Subject: Camera quadcopter for our crews

We run aerial film crews and a rental fleet, and we pay for every repair ourselves. We need a camera quadcopter drone with a three-axis gimbal, 1,000 a year. One person flies by a separate view while another frames the shot. Build cost should stay under €5,000 without the camera.

It carries a full-frame mirrorless camera of 1.1 kg with its lens: 129 mm wide, 93 mm from base to shoe, with a 1/4-20 UNC thread below and an ISO 518 shoe on top. Within 5 s of take-off, nothing of the aircraft may show in a level picture from a 24 mm lens, whichever way it looks. We need 300 degrees of pan and 40 of roll each way, tilt from straight down to 45 degrees up, and 150 degrees/s on each axis.

Take-off mass is 7.0 kg at most, by our permit. We want 12 minutes in the air with that camera. Our vans charge 37 V batteries and keep up with a mean draw of 930 W. Crews travel by airliner, so no battery may exceed 100 Wh, and one failing in the air must still leave power to land. For the sound on set, the rotors should hover at 3,800 rpm at most.

It works outdoors in dry weather, from -10 to 40 °C, and must take a 1 m/s landing on hard ground. It has to sense obstacles ahead, behind, to both sides and below. In flight it may be 1.2 m wide; standing with its camera on, 600 mm high. Broken down with one hand key, the body must fit a case floor of 600 x 600 mm.

Batteries, propellers and the gimbal get changed in the field, in gloves and without tools. Nobody should be able to fit a propeller in the wrong place.

The designer's answer:

**What the picture asks of the airframe**

The clear picture shapes everything else. A 24 mm lens on a sensor 24 mm high sees 26.6 degrees above its axis. The camera must hang low in the middle, and whatever the aircraft stands on must leave the frame. Fixed legs long enough for the gimbal would cross the picture twice in each turn. A gimbal on the nose avoids its own legs ahead, but looks into the body behind. So the camera hangs under the centre and two legs swing up sideways.

Each leg is 422 mm from hinge to skid and swings 70 degrees. Lowered, it leaves 89 mm under the level camera cage. Raised, the ends of the skid are 296 mm above the lens and 538 mm from the pan axis, which is 29 degrees up. If a leg stops 2 degrees short, 27.5 remain. The arms rise outward at 14 degrees, which keeps the body low and the propellers high.

**Lift, noise and energy**

I budget 6.89 kg: aircraft 3.10, two packs 1.29, gimbal 1.40, camera 1.10. The parts as drawn add up to about 7.36 kg, so I size the lift for that: 18 N a rotor.

The rotors stand 455.8 mm apart along each side, and propellers of 432 mm leave 24 mm between tips. Ideal hover power is 128 W each (18 N x 7.1 m/s). At 70% blade efficiency that is 183 W, or 0.46 N m at 3,800 rpm, against the motor's rated 0.55. A 380 mm propeller would need 14% more power and turn faster, so it loses on both time and noise. The blades are laid out for 34 N at 5,250 rpm, about 1.9 times the weight. That takes about 0.86 N m of the 0.9 peak. The motor drives directly, on two 686 bearings.

The 100 Wh limit splits the energy into two ten-cell packs of 93 Wh. Each has its own fuse and ideal diode, so a dead pack can't drag down the other. Hover draws 25 A, and one pack may give 30 A.

**What crews change, and what the workshop changes**

Propellers are consumables, so the cost aim settles their material: moulded PA6-GF30, not laid-up carbon. Each is screwed to an aluminium hub that is pushed down on a wave spring and turned 48 degrees under two headed studs. The spring and the lift then hold it in seats 0.7 mm deep. The stud circles differ by hand (radius 8.4 and 7.8 mm), and so do the screws that hold propeller to hub. Neither joint accepts the wrong hand.

The packs slide in from behind, and each carries a latch that a finger lifts. The gimbal hangs on a threaded ring, M60 x 1.5, that ball plungers keep from backing off. Its power and data pass through contacts in the middle. For packing, one pinch screw a leg frees the outer leg. The stubs then span 535 mm and the pods 512.

The arms are bought carbon tube, 27 x 25 mm, bonded and riveted into an aluminium socket and a nylon pod. Strength isn't the issue: 34 N x 228 mm / 512 mm³ is 15 MPa, or about 45 at a rivet hole, and carbon tube bears hundreds. Stiffness is, and a 15 mm tube would be six times softer. The power, signal and antenna leads run inside.

**Legs that take a landing**

A telescoping strut moves each leg: a 13 mm gearmotor turns an M5 screw. A motor on the hinge would need a gearbox that survives landings. The screw's lead angle is 0.057 against a friction of about 0.1, so it locks itself without a brake. The stroke is 31 mm, 39 turns, or 3.9 s at 600 rpm. Raising a leg takes an estimated 10 of the motor's 25 N mm.

I estimate 5.8 g for the 1 m/s landing, or 209 N a leg. It acts 205 mm outside the hinge, and the strut's lever is only 23 mm, so the strut is pulled with 1,860 N. A collar on the screw takes this on a brass lip, past the balls and gears. The anchor pin is bent to 930 N x 6.6 mm / 6.1 mm³ = 1,000 MPa. That rules out ordinary stainless: the pins are 420, hardened to 50 HRC and ground. The leg bracket is milled, with an 8 mm base.

**Holding the camera still**

Geared servos have backlash that shows in the picture, so all three axes are direct-drive with encoders. I reckon on 150 degrees/s in 0.2 s and a centre of mass 5 mm off; the inertias are estimates.

- Pan: 0.16 N m needed, 0.37 rated.
- Roll: about 0.18 needed, 0.37 rated.
- Tilt: about 0.11 needed, 0.25 rated.

Pan and roll share housing, shaft, rotor hub and motor, which saves spares and set-ups. Each has two 6802 bearings, 11 mm apart and preloaded by a wave spring; tilt has a 6800 on each side. A slip ring would allow endless pan, but it wears and costs more. The leads twist in lined hollow shafts instead, and a ball between two tracks stops pan at 345 degrees. Beam, camera plate and cage slide for balance. Four silicone dampers separate the gimbal from the airframe.

**Processes at 1,000 a year**

That volume pays for moulds where shape is complex: hood, lower shell, tray, pods, battery cases. The hood is ASA, because it lies in full sun. Structural metal is milled or turned from 6061, because its bearing seats and dowel holes need accuracy. Sheet-metal pieces are 5052, cut by laser. Motors, encoders, bearings, stereo cameras and connectors are bought.

**Building and opening it**

The chassis plate is the base for everything. Arms and boards go on first, then the lower shell from below, and the tray and hood from above. Sensor bars, legs and gimbal follow from outside and plug into five keyed sockets in the belly, so they come off without opening the body. An arm doesn't: its screws are behind the lower shell and its plugs under the battery tray, so nearly everything round the chassis must come off first. That is a workshop job, and as the buyer pays for every repair, it stays open: the arms need a joint and plugs outside the shell, which aren't in the model yet.

**Check against the brief**

- Volume: the processes suit 1,000 a year. Build cost: not costed, and to be worked out against €5,000 before release. Cut tube, laser-cut sheet, nylon propellers and the shared gimbal motors serve it.
- Camera fit: met; 1/4-20 screw, ISO 518 foot, 156 mm between the clamps for a width of 129, and 93 from plate to shoe.
- Clear picture: met in level hover, 27.5 degrees at worst against 26.6, after 3.9 s of the 5 allowed. Missed in fast flight and in wind: when the aircraft leans by over 0.9 degrees (27.5 - 26.6), a raised skid or a propeller can dip into the picture. Higher skids alone won't cure that, as the propellers lean too, so I ask the buyer: may fast or windy shots use a longer lens?
- Gimbal travel: met; pan 345, roll 45 and tilt 120 degrees each way, against 300 in all, 40 each way, and 90 down to 45 up. Speed: rated 180 degrees/s, to be tested.
- Take-off mass: missed, about 7.36 kg. It keeps 7.0 with a camera of up to 0.74 kg. At least 0.36 kg must come out, first from the milled chassis and gimbal frame, whose stiffness must be worked out again.
- Flight time: 186 Wh / 930 W = 12 minutes, but to empty packs. With any reserve it is missed. The flight controller must start the landing with a fifth of the charge left, after 9.6 minutes (186 Wh x 0.8 / 930 W). A third pack would add 0.65 kg, so I ask the buyer: is the shorter flight enough?
- 37 V and 100 Wh a battery: met, 93 Wh. Mean draw, hover speed and landing on one pack: to be tested, the landing with a fifth of that pack's charge left, which lasts 1.2 minutes (93 Wh x 0.2 / 930 W).
- Landing at 1 m/s: to be tested; the pins have little to spare, and their fatigue over repeated landings must be worked out first. The leg collar is bonded over 44 mm of the upper tube: 19 mm would hold only an estimated 40 N sideways, and by its length this sleeve holds about 93 N (40 N x 44 / 19), against 72 N with the whole aircraft on one leg. But if the rubber caps grip at about 0.5, a drifting landing asks for 105 N (209 N x 0.5), so the sleeve must be longer or pinned to the tube. Until that is drawn and has been tested in a drifting landing and with those 72 N, nobody may land with sideways drift or lift the aircraft by a leg.
- Temperature: to be tested. The vision processor has a heat sink and fan, and each speed controller is cooled by its motor base. The vents keep it a dry-weather machine.
- Obstacle sensing: five stereo pairs cover the five directions; to be tested. The raised skids cross the side cameras' view, so the vision processor must mask them, and sees nothing behind them. What can hide in that strip must be worked out, and the side cameras moved if it matters.
- Pilot's view: met, by a camera on its own two-axis mount at the nose. The view for framing goes by the camera's USB lead, vision processor and radio; to be tested.
- Size: met; 1,011 mm wide in flight (limit 1,200), about 543 high standing (600), 535 x 512 on the case floor (600 x 600). Breaking it down with one key: met. The pinch screw's lock nut would need a spanner as well, so it lies between two walls moulded on the collar, which keep it from turning.
- Propeller in the wrong place: met; the other hand's studs lie 0.6 mm off, and the keyholes leave 0.2 round their heads.
- Field changes without tools: met for packs, propellers and gimbal. Handling in gloves: to be tested.

**Too heavy, and untried in the legs**

The model below doesn't have the lighter chassis and gimbal frame yet. The weight and the leg collar hold up its release, and so do the other open points above and the buyer's two answers.

design.py (build123d, millimetres) builds the pieces and their assembly, and ends with product, the parts list, where each made piece names the folder of its shop programs. Its other words: bodies: what moves as one, the first standing still; joins: how the copies of a body hold; joints: a tree, each at 0 in the pose drawn; loops: pins that close a linkage; couples: gears, screws, belts and cables; followers: pushed along until they touch; cables: drawn only; order: each copy with the way it comes from, and how far; show: about six seconds of the product at work; yearly: how many are made in a year; spec: the ratings, loads, sizes and flows of such a product; drives: what moves each axis; tools: tool points with their payload; balances: it walks, flies, swims or balances. Part 1 of 5:

FILE: design.py
"""Airframe sizes count from the aircraft's centre, level with the seam between motor bell and pod; y points to the nose."""
from functools import cache
from math import acos, atan2, cos, degrees, hypot, radians, sin, sqrt, tan

from build123d import *


HOVER = 415  # the datum above the underside of the camera cage
DRAFT = 1.0
CORNER_R, RIB_R, SMALL_R = 0.8, 0.4, 0.25  # inside corners of the mouldings: between walls, at the roots of ribs and bosses, and where a pack or the port cover lies close
GLUE, BEARING_GRIP = 0.06, 0.01  # play of a bonded seat; interference of an outer ring
CLEAR = {2: 2.4, 2.2: 2.5, 2.5: 2.9, 3: 3.4, 4: 4.5}  # clearance holes
PITCH = {2: 0.4, 2.5: 0.45, 3: 0.5, 4: 0.7, 5: 0.8, 6.35: 1.27}
PILOT_HOLE = 1.8  # for ST2.2 screws in plastic
BEARING_686, BEARING_6800, BEARING_6802 = (6, 8.2, 10.8, 13, 5), (10, 12.9, 16.1, 19, 5), (15, 17.9, 21.1, 24, 5)  # bore, ring faces, outside, width

# Arms and pods
REACH = 644.6 / 2
ARM_TURNS = (45, 135, 225, 315)
ARM_RISE, ARM_DROP = 14, 26  # the arm's axis meets the motor's this far under the seam
ARM_D, ARM_BORE, ARM_START, ARM_END = 27, 25, 32, 264
ARM_SEAT_D, POD_RIVET, SOCKET_RIVET = ARM_D + 0.24, 42, 238  # room for the epoxy; along the arm, the rivets that clock the tube and back up its bonds
RIVET_HOLE, RIVET_SEAT_D, RIVET_SEAT = 3.3, 7, 14.9
POD_D, POD_H, POD_WALL, POD_EDGE = 56, 33, 2, 1.5
SLEEVE_D, SLEEVE_END, PASSAGE_D, PASSAGE_END, SADDLE_X = 30.8, 62, 23, 22, -22
STUB_D, STUB_BORE, STUB_END = 22, 18, -44
STALK_END, STALK_TIP_D, STALK_WALL, STALK_SPIGOT = -118, 15, 1.5, 4
POD_VENT_X, POD_VENT_Z, POD_VENT = (-7.5, -2.5, 2.5, 7.5, 12.5, 17.5), (-3.6, -6.6), (3.4, 1.4)
LENS_X, LENS_Z, LENS_LEAN = 17, -27.5, 0.5
MOTOR_SCREW_R, MOTOR_SCREW_TURNS, PILLAR_D, PILLAR_WEB, PILLAR_R = 22.3, (60, 120, 240, 300), 6.4, 5.6, 0.6
LIMITER_D, LIMITER_FLANGE_D, LIMITER_FLANGE_T = 4, 6, 0.8  # metal sleeves in the pillars take the motor screws' preload

# Rotor motors below the bell
BASE_D, BASE_Z, BASE_T, TOWER_D, TOWER_TOP = 51.4, -12, 4, 16, 11
LOWER_BEARING_Z = -9
STATOR_D, STATOR_Z, STATOR_H, STATOR_TEETH = 46, 1.5, 8, 18
MAGNET_D, MAGNET_H, MAGNET_POLES = 51, 9, 22
BELL_D, BELL_CEILING, BELL_TOP, BELL_BOSS_D, BELL_BOSS_TOP = 53, 12.6, 14.5, 27, 19
BELL_VENT_R, BELL_VENT_D, BELL_VENTS = 18.5, 7, 6
PHASE_HOLE, PHASE_HOLE_D = (-21, 0), 5
ESC_SUPPLY_Y, ESC_PLUG_X, PHASE_PAD_X, PHASE_PAD_PITCH, ANTENNA_L = 3, 15, -15, 4.4, 62
ESC_D, ESC_PAD_T, BOARD_T, ESC_SCREWS = 49, 0.5, 1.6, [(0, -20.5), (0, 20.5)]

# Propellers
PROP_D = 431.8
HUB_D, HUB_TOP, HUB_PIN_D, HUB_POST_D, HUB_CAP_D, HUB_CAP_T, ROOT_T = 28, 35, 6, 8.6, 26, 1.5, 4.4
ROOT_BORE, GATE_T = HUB_POST_D + 0.1, 2  # the bore is drilled through the disc that the melt came in by
STUD_D, STUD_L, STUD_HEAD_D, LOCK_TURN = 4, 4, 6, 48  # push-and-turn keyhole lock
STUD_R, ROOT_SCREW_X = {1: 8.4, -1: 7.8}, {1: 9.5, -1: 8.5}  # by hand, so that neither a hub nor a propeller fits the other hand
HUB_LIFT, LOCK_STEP = 1.2, 0.7  # a wave spring lifts the hub until the studs' heads lie in their seats
HUB_SPRING = {1: (26, 21), -1: (25, 20)}  # outside and bore, by hand: it lies close round the studs, whose heads keep it on while the propeller is off
BLADE_Z, BLADE_EDGE = 30.5, 0.9
BLADE = [  # radius, chord, pitch angle, thickness, camber, sweep, for 18 N at 3800 rpm and 34 N at 5250
    (0, 17, 0, 4.2, 0, 0), (14, 18, 10, 4.2, 0, 0), (30, 26, 21, 4, 0.4, 0), (50, 39, 23, 3.6, 1.3, -1), (75, 48, 20, 3.2, 2, -2),
    (105, 47, 16, 2.8, 2.1, -2), (140, 42, 13, 2.4, 1.8, -1.5), (175, 33, 10.5, 2, 1.4, -1), (200, 24, 9, 1.6, 0.9, -1.5), (PROP_D / 2 - 0.1, 10, 8, 1.2, 0.2, -3)]

# Body
WALL = 1.8
DECK_Z, DECK_T, BELLY_Z, BELLY_R = -56, 2, -116, 5
SHELL_TOP = DECK_Z - DECK_T
SHELL_SIDE = [(97, SHELL_TOP), (96.3, -84, 8), (67, BELLY_Z)]  # half width, height, corner radius
SHELL_END = [(98, SHELL_TOP), (97, -96, 8), (76, BELLY_Z)]
SHELL_CORNER = [(127, SHELL_TOP), (118, -94, 8), (97, BELLY_Z)]
ROOF_Z, ROOF_X, ROOF_R, CREASE_Z, CREASE_X, TRAY_X, TRAY_WALL = 5, 59, 12, -40, 84.5, 82, 1.6
ROOF_REAR, CREASE_REAR, ROOF_FRONT, CREASE_FRONT, HOOD_RIM = -73, -92, 77, 95, 4
WINDOW = [(-54, -5, 3), (54, -5, 3), (66, -26), (66, -32), (-66, -32), (-66, -26)]
HOOD_SCREWS, HOOD_BOSS_D, SILL_Z = [(x, y) for x in (-78, 78) for y in (-40, 40)], 4.7, WINDOW[3][1]  # the screws go in through the side openings
RANGER_Y, GNSS_Y, HOOD_LIP = 60, 10, 94.4
VENT_COUNT, VENT_PITCH, VENT_W, VENT_FROM, VENT_TO = 27, 3.6, 1.8, 80, 93
PANEL_Z, BUTTON_X, BUTTON_D, PORT, LIGHT_X, LIGHT_D = -70, -48, 12, (36, 15), (31, 38.5, 42.7, 46.9, 51.1), 3
PORT_LEDGE, PORT_HOLE, PORT_HOLE_X, TETHER_X, TETHER_D, TETHER_L = 0.8, (29, 12), 1.5, -15.3, 2, 4.5
PANEL_BOARD_Y, PANEL_BOARD_X, PANEL_BOARD_LOW, PANEL_RIB_X, PANEL_SLOT_Z, PANEL_PLUG_X = -87.5, 56, -82, 56.9, -70, -27
COLLAR_D = 31
SHELL_SCREWS = [(x, y) for x in (-27, 27) for y in (-10, 10)]
LEG_SOCKET_X, BAR_SOCKET_Y, GIMBAL_SOCKET, OUTLET_D, OUTLET_PITCH, OUTLET_TOP = 34, 50, (-33, -20), 8, 1, -102.5  # keyed sockets, screwed into the belly, for legs, sensor bars and gimbal
BELLY_SOCKETS = [(LEG_SOCKET_X, 0), (-LEG_SOCKET_X, 0), (0, BAR_SOCKET_Y), (0, -BAR_SOCKET_Y), GIMBAL_SOCKET]

# Batteries
PACK_L, PACK_W, PACK_H, PACK_WALL = 150.1, 74.5, 55, 1.5
PACK_X, PACK_Y, PACK_PLAY = 38.1, -2, 0.5
PACK_TOP_X, PACK_SHOULDER_Z, LATCH_LIP = 20, 25, 6.5
LATCH_W, LATCH_L, LATCH_H, LATCH_HOOK, BARB, BARB_W, BARB_Y = 44, 32, 14, 3, 2, 18, -68
PLUG_W, PLUG_L, PLUG_H, PLUG_SCREW_X, PLUG_BLADES = 26, 10, 10, 9, (-8, -4, 0, 4, 8)

# Chassis and what stands on it
CHASSIS_X, CHASSIS_Y, CHASSIS_CORNER, CHASSIS_TOP, PAD_Z = 65, 73, 92, -108, -116.3
CHASSIS_UNDER = BELLY_Z + WALL
CHASSIS_PADS = [(42, 63, -50, 50), (-63, -42, -50, 50), (-34, 34, 59, 72), (-34, 34, -72, -59)]
CHASSIS_WINDOWS = [(-16, 16, 24, 42), (-16, 16, -42, -24), (-21, 21, -16, 16)]
CHASSIS_POCKETS, CHASSIS_FLOOR = [(-22.5, 22.5, 60, 70), (-22.5, 22.5, -70, -60)], -114.5
SOCKET_D, SOCKET_START, SOCKET_HEEL = 32, 228, 248  # along the arm
SOCKET_W, SOCKET_FOOT, SOCKET_TAIL, SOCKET_TAIL_T, SOCKET_SCREWS = 24, -109, 47, 6.5, (53, 81)
TRAY_POSTS, TRAY_POST_H = [(x, y) for x in (-59, 59) for y in (-24, 24)], 45
STACK_POSTS, LOW_POST_H, HIGH_POST_H = [(x, y) for x in (-44, 44) for y in (-20, 20)], 8, 18
POWER_BOARD, FLIGHT_BOARD, XT30_PITCH, XT60_PITCH = (100, 70), (98, 50), 5, 7.2
POWER_PLUGS = {"front left rotor": (-31, 30), "left pack": (-15, 30), "pack data": (0, 30), "right pack": (15, 30), "front right rotor": (31, 30),
               "rear left rotor": (-31, -30), "fan": (-19.5, -30), "link": (-2, -30), "vision": (17, -30), "rear right rotor": (31, -30)}
POWER_UNDER = {"right leg": (29, -12), "left leg": (-29, 12), "gimbal": (-11, -25)}  # side entry: the legs' plugs go in from the middle, the gimbal's from behind
FLIGHT_PLUGS = {"front left rotor": (-33, 20), "receiver": (-20.5, 20), "rangefinder": (-8, 20), "radio": (4, 20), "pilot": (15.5, 20), "front right rotor": (33, 20), "inertial unit": (44, 0),
                "gimbal": (-43, 0), "rear left rotor": (-33, -20), "panel": (-27, -10), "link": (-2, -20), "vision": (18, -20), "rear right rotor": (33, -20)}
MODULE, MODULE_Y, MODULE_POSTS = (48, 38), 55, [(-20, 0), (20, 0)]
SINK_W, SINK_L, SINK_H, SINK_BASE, FAN_PITCH = 30, 34, 12, 2.5, 24
IMU_X = 57

# Stereo cameras
STEREO_L, STEREO_BASE, STEREO_SIDE_HOLES, STEREO_FACE_HOLES, LENS_PORT_D = 104, 90, (-25, 25), (-33, 33), 13
SIDE_STEREO_X = 94.4
BAR_L, BAR_H, BAR_Z, BAR_FACE, BAR_BACK, BAR_T, BAR_SPIGOT, BAR_WALL = 119, 22, -170, 196, 152, 7, 2, 1.6
BAR_SCREWS, BRACKET_SCREWS, BAR_LEADS = (-19, 19), [(-27, 66), (27, 66)], (0, BAR_Z + 3)
SHEET_T, BRACKET_T, BRACKET_BENDS = 2.5, 3, (82, 142)

# Legs
HINGE, LEG_RISE, LEG_SWING, LEG_L = (75, -121), 9.1, 70, 422
ANCHOR, STRUT_LUG = (62, -145), (22.5, 128)  # the lug: under the leg's axis, and along it
LEG_D, LEG_BORE, LEG_SLEEVE_D = 15, 13, 19
KNUCKLE_W, KNUCKLE_FROM, KNUCKLE_SEAT, KNUCKLE_TO = 15.6, 16, 19, 42
FORK_W, FORK_GAP, FORK_SCREWS = 26, 17.3, (47, 59)
FORK_BASE, FORK_ROOT_R = 8, 10  # a landing bends the base between the inner screw and the cheeks' roots
COLLAR_FROM, COLLAR_STOP, COLLAR_TO, CLEVIS_W, CLEVIS_GAP, PINCH, PINCH_W = 94, 139, 166, 15, 6.3, (13.5, 155), 9  # a long sleeve on the upper tube, for loads from the side
PINCH_WALL, PINCH_SLOT = 2.2, 5.8  # the lock nut can't turn between two walls, so one key works the clamp
LUG_HEEL, LUG_HEEL_R, LUG_RUN_OUT = (13, 137), 8, 148  # the flank that a landing stretches sweeps into the sleeve, beyond the shoulder inside; the other flank mirrors it
LUG_R, TONGUE_L, FERRULE_BORE, FERRULE_L = 6.5, 10, 10, 110  # a ferrule inside the tubes carries the bending across their joint
TEE_NECK, TEE_L, SKID_D, SKID_BORE, SKID_L, CAP_D, CAP_L, CAP_END = 30, 44, 14, 12, 412, 28, 22, 4
PIN_D, LEG_KEY, TEE_R = 4, (2, 6), SKID_D / 2 + 1.9
PIN_R, PIN_STOCK, PIN_RELIEF, PIN_GROOVE_W, PIN_HRC = PIN_D / 2 - 0.015, 0.1, 0.15, 0.65, 50  # the pins take the landings: hardened, and ground up to a relief under the head

# Leg struts, along their axis from the anchor pin
STRUT_D, STRUT_FROM, STRUT_TO, STRUT_BORE, BARREL_D, ROD_D, ROD_L, ROD_DEPTH, ROD_EYE = 17, 6, 94, 13, 11, 10, 62, 43, 5
GEARMOTOR_FROM, GEARMOTOR_TO, THRUST_Z, GRUB_Z, SCREW_D, SCREW_TO = 12.5, 37.5, 44.5, 41, 5, 93
# Screw and nut are packed with lithium grease, NLGI 2: at a friction of 0.1 a leg takes 10 of the gearmotor's 25 N mm, and the screw still locks itself
THRUST_COLLAR_D, THRUST_LIP, END_FLOAT = 10.6, 1.2, 0.1  # a landing pulls the screw's collar onto the spacer's lip, past balls and gears
NUT_FLANGE, RING_MAGNET_T, BUSH_L, LIMIT_Z = 3, 2, 6, (52.5, 89.5)  # each switch lies beyond its end of the stroke, since it trips as the magnet comes near

# Damper mount and quick release
HANGER_X, HANGER_IN, HANGER_Y, HANGER_LOW, HANGER_SCREWS = 82, 52, (29, 67), -150, [(57.5, 34), (57.5, 44)]
DAMPER, DAMPER_D, DAMPER_H = (60, 57), 15, 15
PLATE_Z = HANGER_LOW + SHEET_T + DAMPER_H
GIMBAL_Y, PAN = 8, -22
RELEASE_SCREW_R, RELEASE_THREAD, RELEASE_FACE, RELEASE_PILOT, RELEASE_PIN, CONTACT_D = 15, 60, -148, 42, (24.5, 0), 18
RING_D, RING_TOP, RING_LOW, RING_FLUTES, FLUTE_D = 67, -141, -154, 10, 10
RELEASE_PITCH, DETENT_R, DETENT_TURNS, DIMPLE_D, DIMPLE_DEPTH, PLUNGER_GAP = 1.5, 31.75, (54, 234), 1.8, 1, 0.3  # two ball plungers click into the greased ring, and keep it from backing off

# Gimbal
PAN_FACE, AXIS_Z, ROLL_FACE, YOKE_SHIFT = -191, -369, -97, 9
HOUSING_D, HOUSING_L, HOUSING_FLOOR, HOUSING_SCREW_R = 55, 36, 4, 24.5
BEARING_SPAN, PRELOAD_GAP = 11, 1  # between the ball rows; for the wave spring that presses them back to back
COIL_D, COIL_END, GAP_D, ROTOR_BORE, LONG_STACK, SHORT_STACK, ENCODER_BORE = 44, 2.5, 30, 20, 12, 8, 18
STACK_Z, ENCODER_Z, STATOR_SLOT_R, ROTOR_WEB, ROTOR_SCREW_R = 17.5, 32.5, 18, 3, 5.5
FLANGE_D, FLANGE_Z, FLANGE_SCREW_R, SHAFT_BORE, LINER_BORE = 27, -6, 10.3, 7, 6
PAN_HUB_D, PAN_HUB_LOW, PAN_HUB_BORE, PAN_HUB_WEB, PAN_HUB_SEAM = 54, -232, 45, 4, -208
BALANCE, BALANCE_TRAVEL = 29, (-2, 14)  # the tilt axis ahead of the pan axis, where the camera balances; the beam's travel from there, for lighter ones
BEAM_W, BEAM_TOP, BEAM_H, BEAM_FRONT, BEAM_SCREW_X, BEAM_DOWEL = 28, -212, 16, 6, 7.5, (9, -4.8)
PAN_ARM_W, PAN_ARM_FRONT, PAN_ARM_BACK, PAN_ARM_TAIL, PAN_ARM_KINKS, PAN_ARM_BOSS_D, CHANNEL_W = 34, -98, -111, -140, (-303, -337), 56, 24
COVER_T, COVER_SCREW_X, COVER_SCREW_Z = 1.5, 14.5, (-226, -298, -347)
YOKE_X, YOKE_T, YOKE_H, YOKE_BACK, YOKE_LAP, YOKE_FRONT, YOKE_CORNER, YOKE_KNEE, YOKE_FOOT = 111, 8, 28, -95, -90, -84, 84, -72, 44
YOKE_SCREW_X, YOKE_SCREW_Z = {2.5: 50, 3: 68}, (-9, 9)  # by thread
YOKE_SCREWS, YOKE_DOWELS = {d: [(x, z) for z in YOKE_SCREW_Z] for d, x in YOKE_SCREW_X.items()}, [(x, 0) for x in YOKE_SCREW_X.values()]
DOWEL_D, DOWEL_SLIP, DOWEL_L, DOWEL_IN = 3, 3.04, 8, 2.5  # dowels line up the frame's joints: pressed into one piece, they slip into the other
TILT_D, TILT_IN, TILT_OUT, TILT_STACK_X, TILT_ENCODER_X = 47, 100, 124.5, 109, 120.2
STOP_D, STOP_R, STOP_SWEEP, TRACK_W, TRACK_DEPTH = 3, 21, 345, 3.2, 1.15  # pan: a ball between two tracks, +-345; roll: a pin in one, +82 to -262
TILT_STOP_R, TILT_STOP_TURN, TILT_SWEEP, STOP_PIN_L, STOP_REACH = 12, 62, 300, 12, 0.9  # tilt: a pin in a track, +-150
IDLER_LEAD_Y, CLAMP_SLIT = -22, 1.6
CAGE_X, CAGE_Y, CLAMP_W, CLAMP_H, CLAMP_BACK, CLAMP_FRONT, CLAMP_SCREW_Y = 87, -14, 18, 28, -30, 10, -26
CAGE_TUBE_D, CAGE_TUBE_LOW, CAGE_TUBE_TOP, CAGE_LOCK_Z, POST_D, POST_LOW, POST_TOP = 11, -36, 47, 43, 8, 20, 69
TOP_BAR, LOW_BAR, CAMERA_PLATE, PLATE_SCREW_X = (186, 12, 5), (188, 16, 10), (40, -48, 44, 5), 14
LENS_AXIS_X, TRIPOD_Y, SHOE_Z = -12, -29, 62
BALANCE_STEPS, CAMERA_SCREW_SINK = (-8, 0, 8), 2.6  # the camera's places across the cage
NUT_SINK, PLATE_SCREW_SINK, SHOE_STEPS = 2.6, 4.5, (0, 6, 12, 18, 24)  # plate and shoe adapter follow the camera fore and aft
GYRO, GYRO_X, GYRO_SCREW_X, GYRO_LEAD_X = (28, 10, 3.8), 50, 10.5, 72  # the inertial unit in the bottom bar

# Pilot camera
PILOT_Z, PILOT_MOTOR_D, PILOT_MOTOR_L, PILOT_SCREWS, PILOT_AXIS, PILOT_HALF = -77, 23, 12, (-6.5, 6.5), 34, 11


# ---------------------------------------------------------------- sketches and features
CUT, KEEP = Mode.SUBTRACT, Mode.INTERSECT
CENTRE = [(0, 0)]


def polar(r, turns):
    return [(r * cos(radians(a)), r * sin(radians(a))) for a in turns]


def square_circle(r):
    return polar(r, (45, 135, 225, 315))


def both_sides(half):
    """The right half of an outline, and its mirror image."""
    return [*half, *[(-p[0], *p[1:]) for p in reversed(half)]]


def outline(points):
    """A closed sketch through (u, v) or (u, v, corner radius)."""
    with BuildSketch() as sketch:
        with BuildLine():
            Polyline(*[p[:2] for p in points], close=True)
        make_face()
        for u, v, r in (p for p in points if len(p) > 2 and p[2] > 0):
            fillet(sketch.vertices().sort_by_distance((u, v, 0))[0], r)
    return sketch.sketch


def rect(u0, u1, v0, v1, r=0):
    return outline([(u0, v0, r), (u1, v0, r), (u1, v1, r), (u0, v1, r)])


def centred(w, h, r=0, at=(0, 0)):
    return rect(at[0] - w / 2, at[0] + w / 2, at[1] - h / 2, at[1] + h / 2, r)


def stadium(length, width, at=(0, 0), turn=0):
    with BuildSketch() as sketch:
        with Locations(at):
            SlotOverall(length, width, rotation=turn)
    return sketch.sketch


def discs(centres, d):
    with BuildSketch() as sketch:
        with Locations(*centres):
            Circle(d / 2)
    return sketch.sketch


def arc_slot(r, middle, sweep, width):
    """A slot along a circle, with round ends that lie sweep apart."""
    turns = [middle + sweep * k / 4 for k in range(-2, 3)]
    outer, inner = polar(r + width / 2, turns), polar(r - width / 2, turns)
    tips = [Vector(*polar(r, [turn])[0]) + Vector(*polar(width / 2, [turn + way])[0]) for turn, way in ((turns[0], -90), (turns[-1], 90))]
    with BuildSketch() as sketch:
        with BuildLine():
            for points in (outer[:3], outer[2:], inner[:3], inner[2:], (outer[0], tips[0], inner[0]), (outer[-1], tips[1], inner[-1])):
                ThreePointArc(*points)
        make_face()
    return sketch.sketch


def blended(shapes, r):
    """Overlapping sketches as one, with their inside corners rounded."""
    with BuildSketch() as sketch:
        add(shapes[0])
        for shape in shapes[1:]:
            add(shape)
        hollow = [v for v in sketch.vertices() if sum(sketch.face().is_inside(Vector(v) + Vector(*p)) for p in polar(0.2, range(3, 360, 10))) > 19]
        fillet(hollow, r)
    return sketch.sketch


def inset(points, wall):
    """A convex outline with every side moved in by wall."""
    turn = 1 if sum(a[0] * b[1] - b[0] * a[1] for a, b in zip(points, points[1:] + points[:1])) > 0 else -1
    inward = lambda a, b: Vector(a[1] - b[1], b[0] - a[0]).normalized() * turn
    moved = []
    for before, p, after in zip(points[-1:] + points[:-1], points, points[1:] + points[:1]):
        m, n = inward(before, p), inward(p, after)
        step = (m + n) * (wall / (1 + m.dot(n)))
        moved.append((p[0] + step.X, p[1] + step.Y, p[2] - wall if len(p) > 2 and p[2] else 0))
    return moved


def across(axis, at):
    """The sketch plane square to an axis: (y, z) on X, (x, z) on Y, (x, y) on Z, or a plane's own."""
    return Plane.XZ.offset(-at) if axis == "Y" else {"X": Plane.YZ, "Z": Plane.XY}[axis].offset(at) if isinstance(axis, str) else axis.offset(at)


def pad(axis, sketch, start, end, mode=Mode.ADD, taper=0):
    """Extrudes a sketch along an axis from start to end."""
    way = (across(axis, end).origin - across(axis, start).origin).normalized()
    return extrude(across(axis, start) * sketch, abs(end - start), dir=way, taper=taper, mode=mode)


def pins(axis, centres, d, start, end, mode=Mode.ADD, taper=0):
    """Round bosses, d across at start, that narrow by the taper toward end."""
    way = across(axis, end).origin - across(axis, start).origin
    feet = [Plane(across(axis, start).from_local_coords(c), z_dir=way) for c in centres]
    tip = d / 2 - way.length * tan(radians(taper))
    solids = [Solid.make_cone(d / 2, tip, way.length, foot) if taper else Solid.make_cylinder(d / 2, way.length, foot) for foot in feet]
    return add(solids, mode=mode)


def holes(axis, centres, d, start, end, taper=0):
    return pins(axis, centres, d, start, end, CUT, taper)


def spin(profile, mode=Mode.ADD, on=Plane.XY):
    """Revolves an outline of (radius, height) about a plane's z axis."""
    return revolve(on.location * (Plane.XZ * outline(profile)), Axis(on.origin, on.z_dir), mode=mode)


def inside_corners(part, where=lambda p: True):
    """The edges at which a part's faces meet in a sharp inside corner; where picks them by their middles."""
    beside = {}
    for face in part.faces():
        for edge in face.edges():
            beside.setdefault(edge, []).append(face)

    def is_hollow(p, faces):
        m, n = (face.normal_at(p) for face in faces)
        return m.get_angle(n) > 30 and part.is_inside(p + (m - n).normalized() * 0.02)
    return [edge for edge, faces in beside.items() if len(faces) == 2 and where(edge @ 0.5) and is_hollow(edge @ 0.5, faces)]


def roots(part, z):
    """Where ribs and bosses stand on the face at a height."""
    return inside_corners(part, lambda p: abs(p.Z - z) < 0.001)


def tube(d, bore, start, end):
    with BuildPart() as part:
        pins("Z", CENTRE, d, start, end)
        holes("Z", CENTRE, bore, start, end)
    return part.part


def folded(path, t):
    """The side view of a bent strip: its underside runs along the path, and each bend has an inner radius of t."""
    normals = [Vector(a[1] - b[1], b[0] - a[0]).normalized() for a, b in zip(path, path[1:])]
    under, over = [], []
    for k, p in enumerate(path):
        m, n = normals[max(k - 1, 0)], normals[min(k, len(normals) - 1)]
        step, bend = (m + n) * (t / (1 + m.dot(n))), m.cross(n).Z
        radii = (0, 0) if abs(bend) < 1e-9 else (2 * t, t) if bend > 0 else (t, 2 * t)
        under.append((*p, radii[0]))
        over.append((p[0] + step.X, p[1] + step.Y, radii[1]))
    return outline(under + over[::-1])


# ---------------------------------------------------------------- arms and pods
ARM = Plane((0, 0, -ARM_DROP), x_dir=(0, 1, 0), z_dir=(-cos(radians(ARM_RISE)), 0, -sin(radians(ARM_RISE))))  # from the pod inward
ARM_AT_BODY = Plane(ARM.origin + Vector(REACH, 0, 0), x_dir=ARM.x_dir, z_dir=ARM.z_dir)
ARM_UP = 1 if ARM.y_dir.Z > 0 else -1
MOTOR_SCREWS = polar(MOTOR_SCREW_R, MOTOR_SCREW_TURNS)
STUD_TURNS = {hand: [turn + hand * LOCK_TURN / 2 for turn in (90, 270)] for hand in STUD_R}
STUDS = {hand: polar(STUD_R[hand], STUD_TURNS[hand]) for hand in STUD_R}
ESC_Z = BASE_Z - ESC_PAD_T
POD_ROOM = [(0, 0), (POD_D / 2 - POD_WALL, 0), (POD_D / 2 - POD_WALL - 0.5, POD_WALL - POD_H), (0, POD_WALL - POD_H)]
POD_SLEEVE = [(0, 0), (STUB_D / 2 - 0.3, 0), (SLEEVE_D / 2, ARM_START - 2), (SLEEVE_D / 2, SLEEVE_END), (0, SLEEVE_END)]
ARM_PASSAGE = [(0, 0), (PASSAGE_D / 2 - 2.8, 0), (PASSAGE_D / 2, PASSAGE_END), (PASSAGE_D / 2, ARM_START), (ARM_SEAT_D / 2, ARM_START, RIB_R), (ARM_SEAT_D / 2, SLEEVE_END), (0, SLEEVE_END)]
POD_RIVETS = [ARM.offset(POD_RIVET).location * Rot(-90 * side * ARM_UP, 0, 0) for side in (1, -1)]  # on top, through the saddle
SOCKET_RIVETS = [ARM.offset(SOCKET_RIVET).location * Rot(0, 90 * side, 0) for side in (1, -1)]


def lens_notch(play):
    """Its end leans, since the lens's mould shuts there."""
    return outline([(LENS_X + play, LENS_Z), (POD_D / 2 + 1, LENS_Z), (POD_D / 2 + 1, -POD_H - 1), (LENS_X + play - LENS_LEAN, -POD_H - 1)])


def saddle_room(play):
    """Under the arm's axis, where a saddle closes the sleeve."""
    axis_x = (ARM_DROP - POD_H) / tan(radians(ARM_RISE))
    low = lambda x: (x, -ARM_DROP + x * tan(radians(ARM_RISE)) - play)
    return outline([(SADDLE_X - play, -POD_H - play), (axis_x, -POD_H - play), low(-70), (-70, -62), (SADDLE_X + 0.5 - play, -62)])


def rivet_flat(place):
    """A seat across the sleeve for a rivet's head."""
    pad(Plane(place), centred(SLEEVE_D, RIVET_SEAT_D + 2), RIVET_SEAT + 1, RIVET_SEAT, CUT, 45)


def make_pod_saddle():  # a slide can't core the sloping sleeve whole
    with BuildPart() as saddle:
        spin(POD_SLEEVE, on=ARM)
        spin(ARM_PASSAGE, CUT, ARM)
        pad("Y", saddle_room(GLUE), -SLEEVE_D, SLEEVE_D, KEEP)
        rivet_flat(POD_RIVETS[1])
        holes(Plane(POD_RIVETS[1]), CENTRE, RIVET_HOLE + 0.1, RIVET_SEAT, ARM_BORE / 2, 0.5)
    return saddle.part


def pod_moulding():
    r = POD_D / 2
    with BuildPart() as pod:
        spin([(0, 0), (r, 0), (r, POD_EDGE - POD_H, 1), (r - POD_EDGE, -POD_H, 1), (0, -POD_H)])
        spin(POD_SLEEVE, on=ARM)
        pins("Z", CENTRE, STUB_D, -POD_H, STUB_END, taper=2)
        fillet(inside_corners(pod.part), POD_WALL / 2)  # no notch at the arm's root
        spin(POD_ROOM, CUT)
        pins("Z", MOTOR_SCREWS, PILLAR_D + 0.4, POD_WALL - POD_H, BASE_Z, taper=0.6)
        for turn in MOTOR_SCREW_TURNS:
            pad("Z", Rot(0, 0, turn) * rect(MOTOR_SCREW_R, r - 1, -PILLAR_WEB / 2, PILLAR_WEB / 2), POD_WALL - POD_H, BASE_Z, taper=0.6)
        fillet(inside_corners(pod.part, lambda p: p.Z < BASE_Z - 1), PILLAR_R)
        spin(ARM_PASSAGE, CUT, ARM)
        holes("Z", CENTRE, STUB_BORE + 2 * GLUE, STUB_END, POD_WALL - POD_H, 0.5)
        holes("Z", MOTOR_SCREWS, LIMITER_D + 0.32, -POD_H, BASE_Z, 0.5)
        holes("Z", MOTOR_SCREWS, LIMITER_FLANGE_D + 0.2, -POD_H, LIMITER_FLANGE_T - POD_H, DRAFT)
        for x in POD_VENT_X:
            for z in POD_VENT_Z:
                pad("Y", centred(*POD_VENT, RIB_R, (x, z)), -r, r, CUT)
        pad("Y", lens_notch(0), -r, r, CUT)
        pad("Y", saddle_room(0), -r, r, CUT)
        rivet_flat(POD_RIVETS[0])
    return pod.part


def make_pod():
    with BuildPart() as pod:
        add(pod_moulding())
        holes(Plane(POD_RIVETS[0]), CENTRE, RIVET_HOLE, ARM_BORE / 2, SLEEVE_D / 2 + 1)
    return pod.part


def make_arm_tube():
    r, bore = ARM_D / 2, ARM_BORE / 2
    with BuildPart() as arm:
        spin([(bore, ARM_START), (r - 0.4, ARM_START), (r, ARM_START + 1), (r, ARM_END - 1), (r - 0.4, ARM_END), (bore, ARM_END)])
        holes("Y", [(0, POD_RIVET)], RIVET_HOLE, -ARM_D, ARM_D)
        holes("X", [(0, SOCKET_RIVET)], RIVET_HOLE, -ARM_D, ARM_D)
    return arm.part


def make_lamp_lens():
    r, top = POD_D / 2, LENS_Z - 0.02
    with BuildPart() as lens:
        spin([(0, -POD_H), (r - POD_EDGE - 0.1, -POD_H), (r - 0.1, POD_EDGE - POD_H), (r, top), (r - POD_WALL - 0.3, top), (r - POD_WALL - 0.5, POD_WALL - POD_H), (0, POD_WALL - POD_H)])
        pad("Y", lens_notch(0.02), -r, r, KEEP)
    return lens.part


def make_stalk():
    top, spigot, tip = STUB_END + STALK_SPIGOT, STUB_BORE / 2, STALK_TIP_D / 2
    with BuildPart() as stalk:
        spin([(0, STALK_END), (tip, STALK_END, 2), (STUB_D / 2 - 0.4, STUB_END), (spigot, STUB_END), (spigot - 0.04, top), (spigot - 1.2, top),
              (tip - STALK_WALL, STALK_END + STALK_WALL, 0.6), (0, STALK_END + STALK_WALL)])
    return stalk.part


def make_arm_socket():
    end, up, w = ARM_END + 2, ARM_UP, SOCKET_W / 2
    with BuildPart() as socket:
        pad(ARM_AT_BODY, blended([discs(CENTRE, SOCKET_D), rect(-w, w, *sorted((0, -up * 30)))], 6.5), SOCKET_HEEL, end)
        pins(ARM_AT_BODY, CENTRE, SOCKET_D, SOCKET_START, SOCKET_HEEL)
        pad("Z", rect(SOCKET_TAIL, SOCKET_SCREWS[1], -w, w), SOCKET_FOOT, SOCKET_FOOT + SOCKET_TAIL_T)
        split(bisect_by=across("Z", SOCKET_FOOT))
        fillet(socket.edges().filter_by(Axis.Y).filter_by(lambda e: abs(e.center().Z - SOCKET_FOOT - SOCKET_TAIL_T) < 0.01).sort_by(Axis.X)[-1], 3.2)
        holes(ARM_AT_BODY, CENTRE, ARM_SEAT_D, SOCKET_START, ARM_END)
        holes(Plane(Pos(REACH, 0, 0) * SOCKET_RIVETS[0]), CENTRE, RIVET_HOLE, -SOCKET_D, SOCKET_D)
        for place in SOCKET_RIVETS:
            holes(Plane(Pos(REACH, 0, 0) * place), CENTRE, RIVET_SEAT_D, RIVET_SEAT, SOCKET_D)
        holes(ARM_AT_BODY, CENTRE, ARM_BORE - 9, ARM_END, end)
        holes("Z", [(s, 0) for s in SOCKET_SCREWS], 4, SOCKET_FOOT, SOCKET_FOOT + 14)
    return socket.part


# ---------------------------------------------------------------- rotor motors and propellers
SEAT_686, BEARING_W = (BEARING_686[3] - BEARING_GRIP) / 2, BEARING_686[4]
MOTOR_BASE = [
    (SEAT_686 + 0.3, BASE_Z), (BASE_D / 2 - 0.4, BASE_Z), (BASE_D / 2, BASE_Z + 0.4), (BASE_D / 2, BASE_Z + BASE_T), (TOWER_D / 2 + 1.5, BASE_Z + BASE_T), (TOWER_D / 2 + 1.5, STATOR_Z),
    (TOWER_D / 2 - 0.02, STATOR_Z), (TOWER_D / 2 - 0.02, TOWER_TOP - 0.4), (TOWER_D / 2 - 0.4, TOWER_TOP), (SEAT_686 + 0.3, TOWER_TOP), (SEAT_686, TOWER_TOP - 0.3), (SEAT_686, TOWER_TOP - BEARING_W),
    (5.5, TOWER_TOP - BEARING_W), (5.5, LOWER_BEARING_Z + BEARING_W), (SEAT_686, LOWER_BEARING_Z + BEARING_W), (SEAT_686, BASE_Z + 0.3)]
MOTOR_BELL = [
    (MAGNET_D / 2 + 0.3, STATOR_Z), (BELL_D / 2, STATOR_Z), (BELL_D / 2, BELL_TOP - 1), (BELL_D / 2 - 1, BELL_TOP), (BELL_BOSS_D / 2, BELL_TOP), (BELL_BOSS_D / 2, BELL_BOSS_TOP - 0.4),
    (BELL_BOSS_D / 2 - 0.4, BELL_BOSS_TOP), (3, BELL_BOSS_TOP), (3, BELL_CEILING), (STATOR_D / 2 + 1, BELL_CEILING), (STATOR_D / 2 + 1, STATOR_Z + MAGNET_H),
    (MAGNET_D / 2 + GLUE / 2, STATOR_Z + MAGNET_H), (MAGNET_D / 2 + GLUE / 2, STATOR_Z + 0.3)]
MOTOR_SHAFT = [
    (0, LOWER_BEARING_Z + 10), (2, LOWER_BEARING_Z + 10), (2, LOWER_BEARING_Z + 0.1), (2.7, LOWER_BEARING_Z + 0.1), (3, LOWER_BEARING_Z + 0.4), (3, TOWER_TOP), (4, TOWER_TOP),
    (4, BELL_CEILING), (3.015, BELL_CEILING), (3.015, BELL_BOSS_TOP - 0.6), (HUB_PIN_D / 2 - 0.01, BELL_BOSS_TOP - 0.1), (HUB_PIN_D / 2 - 0.01, HUB_TOP - 1.5), (HUB_PIN_D / 2 - 0.5, HUB_TOP - 0.5), (0, HUB_TOP - 0.5)]


def turned(profile):
    with BuildPart() as part:
        spin(profile)
    return part.part


def make_motor_base():
    with BuildPart() as base:
        spin(MOTOR_BASE)
        holes("Z", MOTOR_SCREWS, 2.5, BASE_Z, BASE_Z + BASE_T)
        holes("Z", ESC_SCREWS, 2, BASE_Z, BASE_Z + BASE_T)
        holes("Z", [PHASE_HOLE], PHASE_HOLE_D, BASE_Z, BASE_Z + BASE_T)
    return base.part


def make_motor_bell():
    with BuildPart() as bell:
        spin(MOTOR_BELL)
        holes("Z", polar(BELL_VENT_R, range(0, 360, 360 // BELL_VENTS)), BELL_VENT_D, BELL_CEILING, BELL_TOP)
        holes("Z", STUDS[1] + STUDS[-1], 3, BELL_CEILING, BELL_BOSS_TOP)  # a pair for each hand
    return bell.part


BEARING_SPACER = [(3.05, LOWER_BEARING_Z + BEARING_W), (4, LOWER_BEARING_Z + BEARING_W), (4, TOWER_TOP - BEARING_W), (3.05, TOWER_TOP - BEARING_W)]


def make_bearing_spacer():
    return turned(BEARING_SPACER)


def make_motor_shaft():
    return turned(MOTOR_SHAFT)


def make_motor_stator():
    with BuildPart() as stator:
        pins("Z", CENTRE, STATOR_D, STATOR_Z, STATOR_Z + STATOR_H)
        for k in range(STATOR_TEETH):
            turn = Rot(0, 0, 360 / STATOR_TEETH * k)
            pad("Z", turn * outline([(11.5, -1.6), (21, -3.2), (21, 3.2), (11.5, 1.6)]), STATOR_Z - 2.5, STATOR_Z + STATOR_H + 2.4)
        holes("Z", CENTRE, TOWER_D, STATOR_Z, STATOR_Z + STATOR_H)
    return stator.part


def make_magnet_ring():
    with BuildPart() as ring:
        add(tube(MAGNET_D, STATOR_D + 0.6, STATOR_Z, STATOR_Z + MAGNET_H))
        for k in range(MAGNET_POLES):
            pad("Z", Rot(0, 0, 360 / MAGNET_POLES * k) * rect(STATOR_D / 2, MAGNET_D / 2 - 0.9, -0.5, 0.5), STATOR_Z, STATOR_Z + MAGNET_H, CUT)
    return ring.part


def blade_line(row, hand):
    """Points across a blade at one radius, trailing edge first: place on the mean line, and half the thickness there."""
    x, chord, pitch, thick, camber, sweep = row
    points = []
    for f in (0, 0.17, 0.34, 0.5, 0.66, 0.83, 1):
        y, arch = (f - 0.5) * chord * cos(radians(pitch)), 4 * f * (1 - f)
        mean = Vector(x, hand * (y + sweep), BLADE_Z + y * tan(radians(pitch)) + camber * (arch - 0.5))
        points.append((mean, Vector(0, 0, BLADE_EDGE + (thick - BLADE_EDGE) * arch * (0.6 + 0.8 * f)) / 2))
    return points


def blade_section(row, hand):
    back, face = [[p + half * side for p, half in blade_line(row, hand)] for side in (1, -1)]
    knots = list(range(len(back)))
    return Wire([Edge.make_spline(back, parameters=knots), Edge.make_line(back[-1], face[-1]), Edge.make_spline(face[::-1], parameters=knots), Edge.make_line(face[0], back[0])])


HUB_UNDER, STUD_SEAT = BELL_BOSS_TOP + HUB_LIFT, BELL_BOSS_TOP + STUD_L
ROOT_LOW, ROOT_TOP, HEAD_ROOM_W = BLADE_Z - ROOT_T / 2, BLADE_Z + ROOT_T / 2, STUD_HEAD_D + 0.7
ROOT_SCREWS = {hand: [(-x, 0), (x, 0)] for hand, x in ROOT_SCREW_X.items()}
HAND_MARK = (BELL_BOSS_TOP + 5, BELL_BOSS_TOP + 6)
KEYHOLES = {hand: polar(STUD_R[hand], [turn - hand * LOCK_TURN for turn in STUD_TURNS[hand]]) for hand in STUD_R}


def lock_hub_profile(hand):
    """A groove marks the clockwise hub."""
    r, bore, post = HUB_D / 2, HUB_PIN_D / 2, HUB_POST_D / 2 - 0.02
    mark = [(r, HAND_MARK[0]), (r - 0.5, HAND_MARK[0]), (r - 0.5, HAND_MARK[1]), (r, HAND_MARK[1])] if hand < 0 else []
    return [(bore, HUB_UNDER), (r - 0.4, HUB_UNDER), (r, HUB_UNDER + 0.4), *mark, (r, ROOT_LOW), (post, ROOT_LOW), (post, ROOT_TOP - 0.5), (post - 0.3, ROOT_TOP - 0.2), (bore, ROOT_TOP - 0.2)]


def make_lock_hub(hand):
    """A stud goes in at the keyhole's wide end, and the drag presses it into the other."""
    with BuildPart() as hub:
        spin(lock_hub_profile(hand))
        for middle in (90, 270):
            pad("Z", arc_slot(STUD_R[hand], middle, LOCK_TURN, HEAD_ROOM_W), STUD_SEAT + LOCK_STEP, ROOT_LOW, CUT)
            pad("Z", arc_slot(STUD_R[hand], middle, LOCK_TURN, STUD_D + 0.2), HUB_UNDER, ROOT_LOW, CUT)
        holes("Z", KEYHOLES[hand], STUD_HEAD_D + 0.4, HUB_UNDER, ROOT_LOW)
        holes("Z", STUDS[hand], STUD_HEAD_D + 0.2, STUD_SEAT, ROOT_LOW)
        holes("Z", ROOT_SCREWS[hand], 3, HUB_UNDER, ROOT_LOW)
    return hub.part


def make_lock_hub_ccw():
    return make_lock_hub(1)


def make_lock_hub_cw():
    return make_lock_hub(-1)


def propeller_moulding(hand):
    """hand 1 lifts when it turns anticlockwise seen from above, -1 clockwise. The blades run into one solid root, which carries their pull across."""
    r, blade = HUB_D / 2, Solid.make_loft([blade_section(row, hand) for row in BLADE])
    with BuildPart() as propeller:
        spin([(0, ROOT_LOW), (r - 0.1, ROOT_LOW), (r, BLADE_Z), (r - 0.1, ROOT_TOP), (0, ROOT_TOP)])
        root = blade.split(Plane.YZ.offset(4))
        add([root, root.rotate(Axis.Z, 180)])
        for face, side in ((ROOT_TOP, 1), (ROOT_LOW, -1)):  # seats for the cap and the hub
            holes("Z", CENTRE, HUB_D + 2.4, face + side, face, 45)
        holes("Z", CENTRE, HUB_POST_D - 1.6, ROOT_TOP, ROOT_LOW + GATE_T, DRAFT)
        holes("Z", ROOT_SCREWS[hand], CLEAR[3] - 0.1, ROOT_TOP, ROOT_LOW, 0.5)
    return propeller.part


def make_propeller(hand):
    with BuildPart() as propeller:
        add(propeller_moulding(hand))
        holes("Z", CENTRE, ROOT_BORE, ROOT_TOP, ROOT_LOW)
    return propeller.part


def make_propeller_ccw():
    return make_propeller(1)


def make_propeller_cw():
    return make_propeller(-1)


def make_hub_cap():
    near, far = sorted(ROOT_SCREW_X.values())
    with BuildPart() as cap:
        add(tube(HUB_CAP_D, HUB_PIN_D + 0.5, 0, HUB_CAP_T))
        for side in (-1, 1):
            pad("Z", stadium(far - near + 4, 3.2, (side * (near + far) / 2, 0)), 0, HUB_CAP_T, CUT)
    return cap.part


def esc_outline(screw_holes):
    with BuildSketch() as sketch:
        Circle(ESC_D / 2)
        for turn in MOTOR_SCREW_TURNS:
            add(Rot(0, 0, turn) * stadium(20, PILLAR_D + 1, (MOTOR_SCREW_R + 6.5, 0)), mode=CUT)
        add(stadium(16, PHASE_HOLE_D + 1, (PHASE_HOLE[0] - 5, 0)), mode=CUT)
        add(screw_holes, mode=CUT)
    return sketch.sketch


def make_speed_controller():
    with BuildPart() as board:
        pad("Z", esc_outline(discs(ESC_SCREWS, 2.2)), 0, BOARD_T)
    return board.part


def make_thermal_pad():
    with BuildPart() as sheet:
        pad("Z", esc_outline([stadium(12, 3.2, (x, y * 1.215), 90) for x, y in ESC_SCREWS]), 0, ESC_PAD_T)
        holes("Z", CENTRE, BEARING_686[3] + 1, 0, ESC_PAD_T)
    return sheet.part


# ---------------------------------------------------------------- body
END_LEAN = degrees(atan2(SHELL_END[0][0] - SHELL_END[1][0], SHELL_END[0][1] - SHELL_END[1][1]))
end_wall = lambda z: SHELL_END[0][0] - (SHELL_TOP - z) * tan(radians(END_LEAN))
PANEL_WALL = Pos(0, -end_wall(PANEL_Z), PANEL_Z) * Rot(90 + END_LEAN, 0, 0)
TRAY_WELL_Z = CHASSIS_TOP + TRAY_POST_H
PLUG_Y = PACK_Y + PACK_L / 2
PLUG_SCREWS = [(x + dx, PLUG_Y + PLUG_L / 2) for x in (-PACK_X, PACK_X) for dx in (-PLUG_SCREW_X, PLUG_SCREW_X)]
TRAY_LEAD_HOLES = [(x, PLUG_Y + PLUG_L / 2) for x in (-PACK_X, 0, PACK_X)]
SIDE_STEREO_BOSSES = [(side * (SIDE_STEREO_X - 10), y) for side in (-1, 1) for y in STEREO_SIDE_HOLES]
GIMBAL_LEAD_D = 14


@cache
def shell_body(wall=0):
    """The lower body, wall inside its skin; it runs on above the deck."""
    def view(half):
        run_on = lambda p, q: (p[0] + (p[0] - q[0]) * 10 / abs(p[1] - q[1]), p[1] + (10 if p[1] > q[1] else -10))
        return outline(inset(both_sides([run_on(half[0], half[1]), half[1], run_on(half[2], half[1])]), wall))
    with BuildPart() as body:
        pad("Z", centred(240, 240), BELLY_Z + wall, SHELL_TOP + 4)
        pad("Y", view(SHELL_SIDE), -140, 140, KEEP)
        pad("X", view(SHELL_END), -140, 140, KEEP)
        for turn in (45, -45):
            pad(Plane.YZ.rotated((0, 0, turn)), view(SHELL_CORNER), -160, 160, KEEP)
        fillet(body.faces().sort_by(Axis.Z)[0].edges(), BELLY_R - wall)
    return body.part


def arm_notch(play):
    """The U round an arm where it leaves the body, in the frame of that corner."""
    r, up, flare = COLLAR_D / 2 + play, ARM_UP, radians(4)
    x, y, top = r * cos(flare), -up * r * sin(flare), (r + 26 * sin(flare)) / cos(flare)
    with BuildSketch() as section:
        with BuildLine():
            ThreePointArc((-x, y), (0, -up * r), (x, y))
            Polyline((x, y), (top, up * 26), (-top, up * 26), (-x, y))
        make_face()
    with BuildPart() as notch:
        pad(ARM_AT_BODY, section.sketch, SOCKET_START - 40, SOCKET_START - 1)
    return notch.part

def make_lower_shell():
    on_rib = lambda p: abs(abs(p.X) - PANEL_RIB_X) < WALL and p.Y < 0 and abs(p.Y - PANEL_BOARD_Y - BOARD_T / 2) > BOARD_T  # but not in the board's slot
    with BuildPart() as ribs:  # they hold the panel board
        for x in (-PANEL_RIB_X, PANEL_RIB_X):
            pad("Z", rect(x - 0.9, x + 0.9, -100, PANEL_BOARD_Y + 6), -110, SHELL_TOP - 3, taper=0.5)
        pad("X", outline([(PANEL_BOARD_Y - 0.1, PANEL_SLOT_Z), (PANEL_BOARD_Y + BOARD_T + 0.1, PANEL_SLOT_Z), (PANEL_BOARD_Y + BOARD_T + 0.25, SHELL_TOP), (PANEL_BOARD_Y - 0.25, SHELL_TOP)]), -70, 70, CUT)
        add(shell_body(WALL / 2), mode=KEEP)
    with BuildPart() as shell:
        add(shell_body())
        add(shell_body(WALL), mode=CUT)
        split(bisect_by=across("Z", SHELL_TOP), keep=Keep.BOTTOM)
        add(ribs.part)
        fillet(inside_corners(shell.part, on_rib), RIB_R)
        add([arm_notch(0).rotate(Axis.Z, turn) for turn in ARM_TURNS], mode=CUT)
        for x0, x1, y0, y1 in CHASSIS_PADS:
            pad("Z", rect(x0 - 0.3, x1 + 0.3, y0 - 0.3, y1 + 0.3, 4.3), BELLY_Z - 1, CHASSIS_UNDER + 1, CUT)
        holes("Z", SHELL_SCREWS, CLEAR[2.5] + 0.3, BELLY_Z, CHASSIS_UNDER)
        holes("Z", BELLY_SOCKETS, OUTLET_D + 1, BELLY_Z, CHASSIS_UNDER)
        with BuildSketch(across("Z", BELLY_Z)):  # outlet grille behind
            with GridLocations(VENT_PITCH, VENT_FROM + VENT_TO, VENT_COUNT, 2):
                RectangleRounded(VENT_W, VENT_TO - VENT_FROM, RIB_R)
        extrude(amount=22, mode=CUT)
        for axis, sketch, way in shell_ports():
            pad(axis, sketch, way * 93.5, way * 100, CUT)
        add(port_recess(), mode=CUT)
    return shell.part


def shell_ports():
    """Openings in the upright walls: axis, sketch, and the side that they are on."""
    lenses = discs([(y, PANEL_Z) for y in (-STEREO_BASE / 2, STEREO_BASE / 2)], LENS_PORT_D)
    return [("Y", discs([(BUTTON_X, PANEL_Z)], BUTTON_D + 0.8), -1), ("Y", centred(*PORT_HOLE, 1.5, (PORT_HOLE_X, PANEL_Z)), -1), ("Y", discs([(TETHER_X, PANEL_Z)], TETHER_D + 0.2), -1),
            ("Y", discs([(x, PANEL_Z) for x in LIGHT_X], LIGHT_D + 0.2), -1),
            ("Y", discs([(x, PILOT_Z) for x in PILOT_SCREWS], CLEAR[2] + 0.1), 1), ("Y", discs([(0, PILOT_Z)], 5), 1), ("X", lenses, -1), ("X", lenses, 1)]


def port_recess():
    """The ledge that the port cover's flange lies on."""
    with BuildPart() as recess:
        pad(Plane(PANEL_WALL), centred(*PORT, 1.5), 2, -PORT_LEDGE, taper=DRAFT + END_LEAN)
        fillet(recess.faces().sort_by(Axis.Y)[-1].edges(), SMALL_R)
    return recess.part


def collar_slab(outside, inside):
    """The slice between two planes that lie along the body's corner face."""
    (x0, z0), (x1, z1, _) = SHELL_CORNER[:2]
    face = lambda z: x0 + (x1 - x0) * (z - z0) / (z1 - z0)
    return outline([(face(z) + shift, z) for z, shift in ((z0 - 0.05, outside), (BELLY_Z, outside), (BELLY_Z, inside), (z0 - 0.05, inside))])


def make_arm_collar():
    with BuildPart() as collar:
        pad("Y", collar_slab(0.6, -9), -COLLAR_D, COLLAR_D)
        add(arm_notch(-0.05), mode=KEEP)
        holes(ARM_AT_BODY, CENTRE, ARM_D - 0.6, SOCKET_START - 40, SOCKET_START)
    return collar.part


def hood_front_view(wall=0):
    low = CREASE_Z - 10
    return inset(both_sides([(ROOF_X, ROOF_Z, ROOF_R), (CREASE_X + (CREASE_X - ROOF_X) * 10 / (ROOF_Z - CREASE_Z), low)]), wall)


def hood_side_view(wall=0):
    low, run_on = CREASE_Z - 10, 10 / (ROOF_Z - CREASE_Z)
    return inset([(ROOF_REAR, ROOF_Z, 2.5), (ROOF_FRONT, ROOF_Z, 6), (CREASE_FRONT + (CREASE_FRONT - ROOF_FRONT) * run_on, low), (CREASE_REAR + (CREASE_REAR - ROOF_REAR) * run_on, low)], wall)


@cache
def hood_body(wall=0):
    with BuildPart() as body:
        pad("Y", outline(hood_front_view(wall)), -110, 110)
        pad("X", outline(hood_side_view(wall)), -110, 110, KEEP)
    return body.part


def hood_room():
    """The hood's inside; the rounds of its four leaning corners run out in the roof."""
    with BuildPart() as room:
        pad("Y", outline([p[:2] for p in hood_front_view(WALL)]), -110, 110)
        pad("X", outline([p[:2] for p in hood_side_view(WALL)]), -110, 110, KEEP)
        fillet(room.edges().filter_by(Plane.XY, reverse=True), CORNER_R)
        add(hood_body(WALL), mode=KEEP)
    return room.part


def battery_door():
    """The hood's open end, inside its rim."""
    (x0, z0, _), (x1, z1, _) = hood_front_view(HOOD_RIM - 0.6)[:2]
    top = DECK_Z + PACK_H + PACK_PLAY + 0.3
    return outline(both_sides([(x0 + (x1 - x0) * (top - z0) / (z1 - z0), top, 9), (x1, z1)]))


def make_hood():
    with BuildPart() as bosses:
        for x, y in HOOD_SCREWS:
            pad("Z", blended([discs([(x, y)], HOOD_BOSS_D + 0.1), centred(6, 1.1, at=(x * 1.045, y))], 1), SILL_Z, CREASE_Z, taper=0.5)
        add(hood_body(WALL / 2), mode=KEEP)
    with BuildPart() as hood:
        add(hood_body())
        add(hood_room(), mode=CUT)
        split(bisect_by=across("Z", CREASE_Z))
        pad("Y", centred(200, 200), HOOD_LIP, 110, CUT)
        pad("Y", battery_door(), -110, ROOF_REAR + 4, CUT)
        pad("X", outline(WINDOW), -100, 100, CUT)
        add(bosses.part)
        fillet(inside_corners(hood.part, lambda p: any(hypot(p.X - x, p.Y - y) < HOOD_BOSS_D for x, y in HOOD_SCREWS)), RIB_R)
        holes("Z", HOOD_SCREWS, CLEAR[2.2] + 0.15, CREASE_Z, SILL_Z, 0.5)
        for x in (-PACK_X, PACK_X):  # rails keep the packs down on their latches
            pad("Z", centred(1.1, 132, at=(x, 0)), ROOF_Z - WALL, DECK_Z + PACK_H + PACK_PLAY, taper=DRAFT)
        fillet(roots(hood.part, ROOF_Z - WALL), RIB_R)
        holes("Z", [(0, RANGER_Y)], 8, ROOF_Z - WALL, ROOF_Z)
    return hood.part
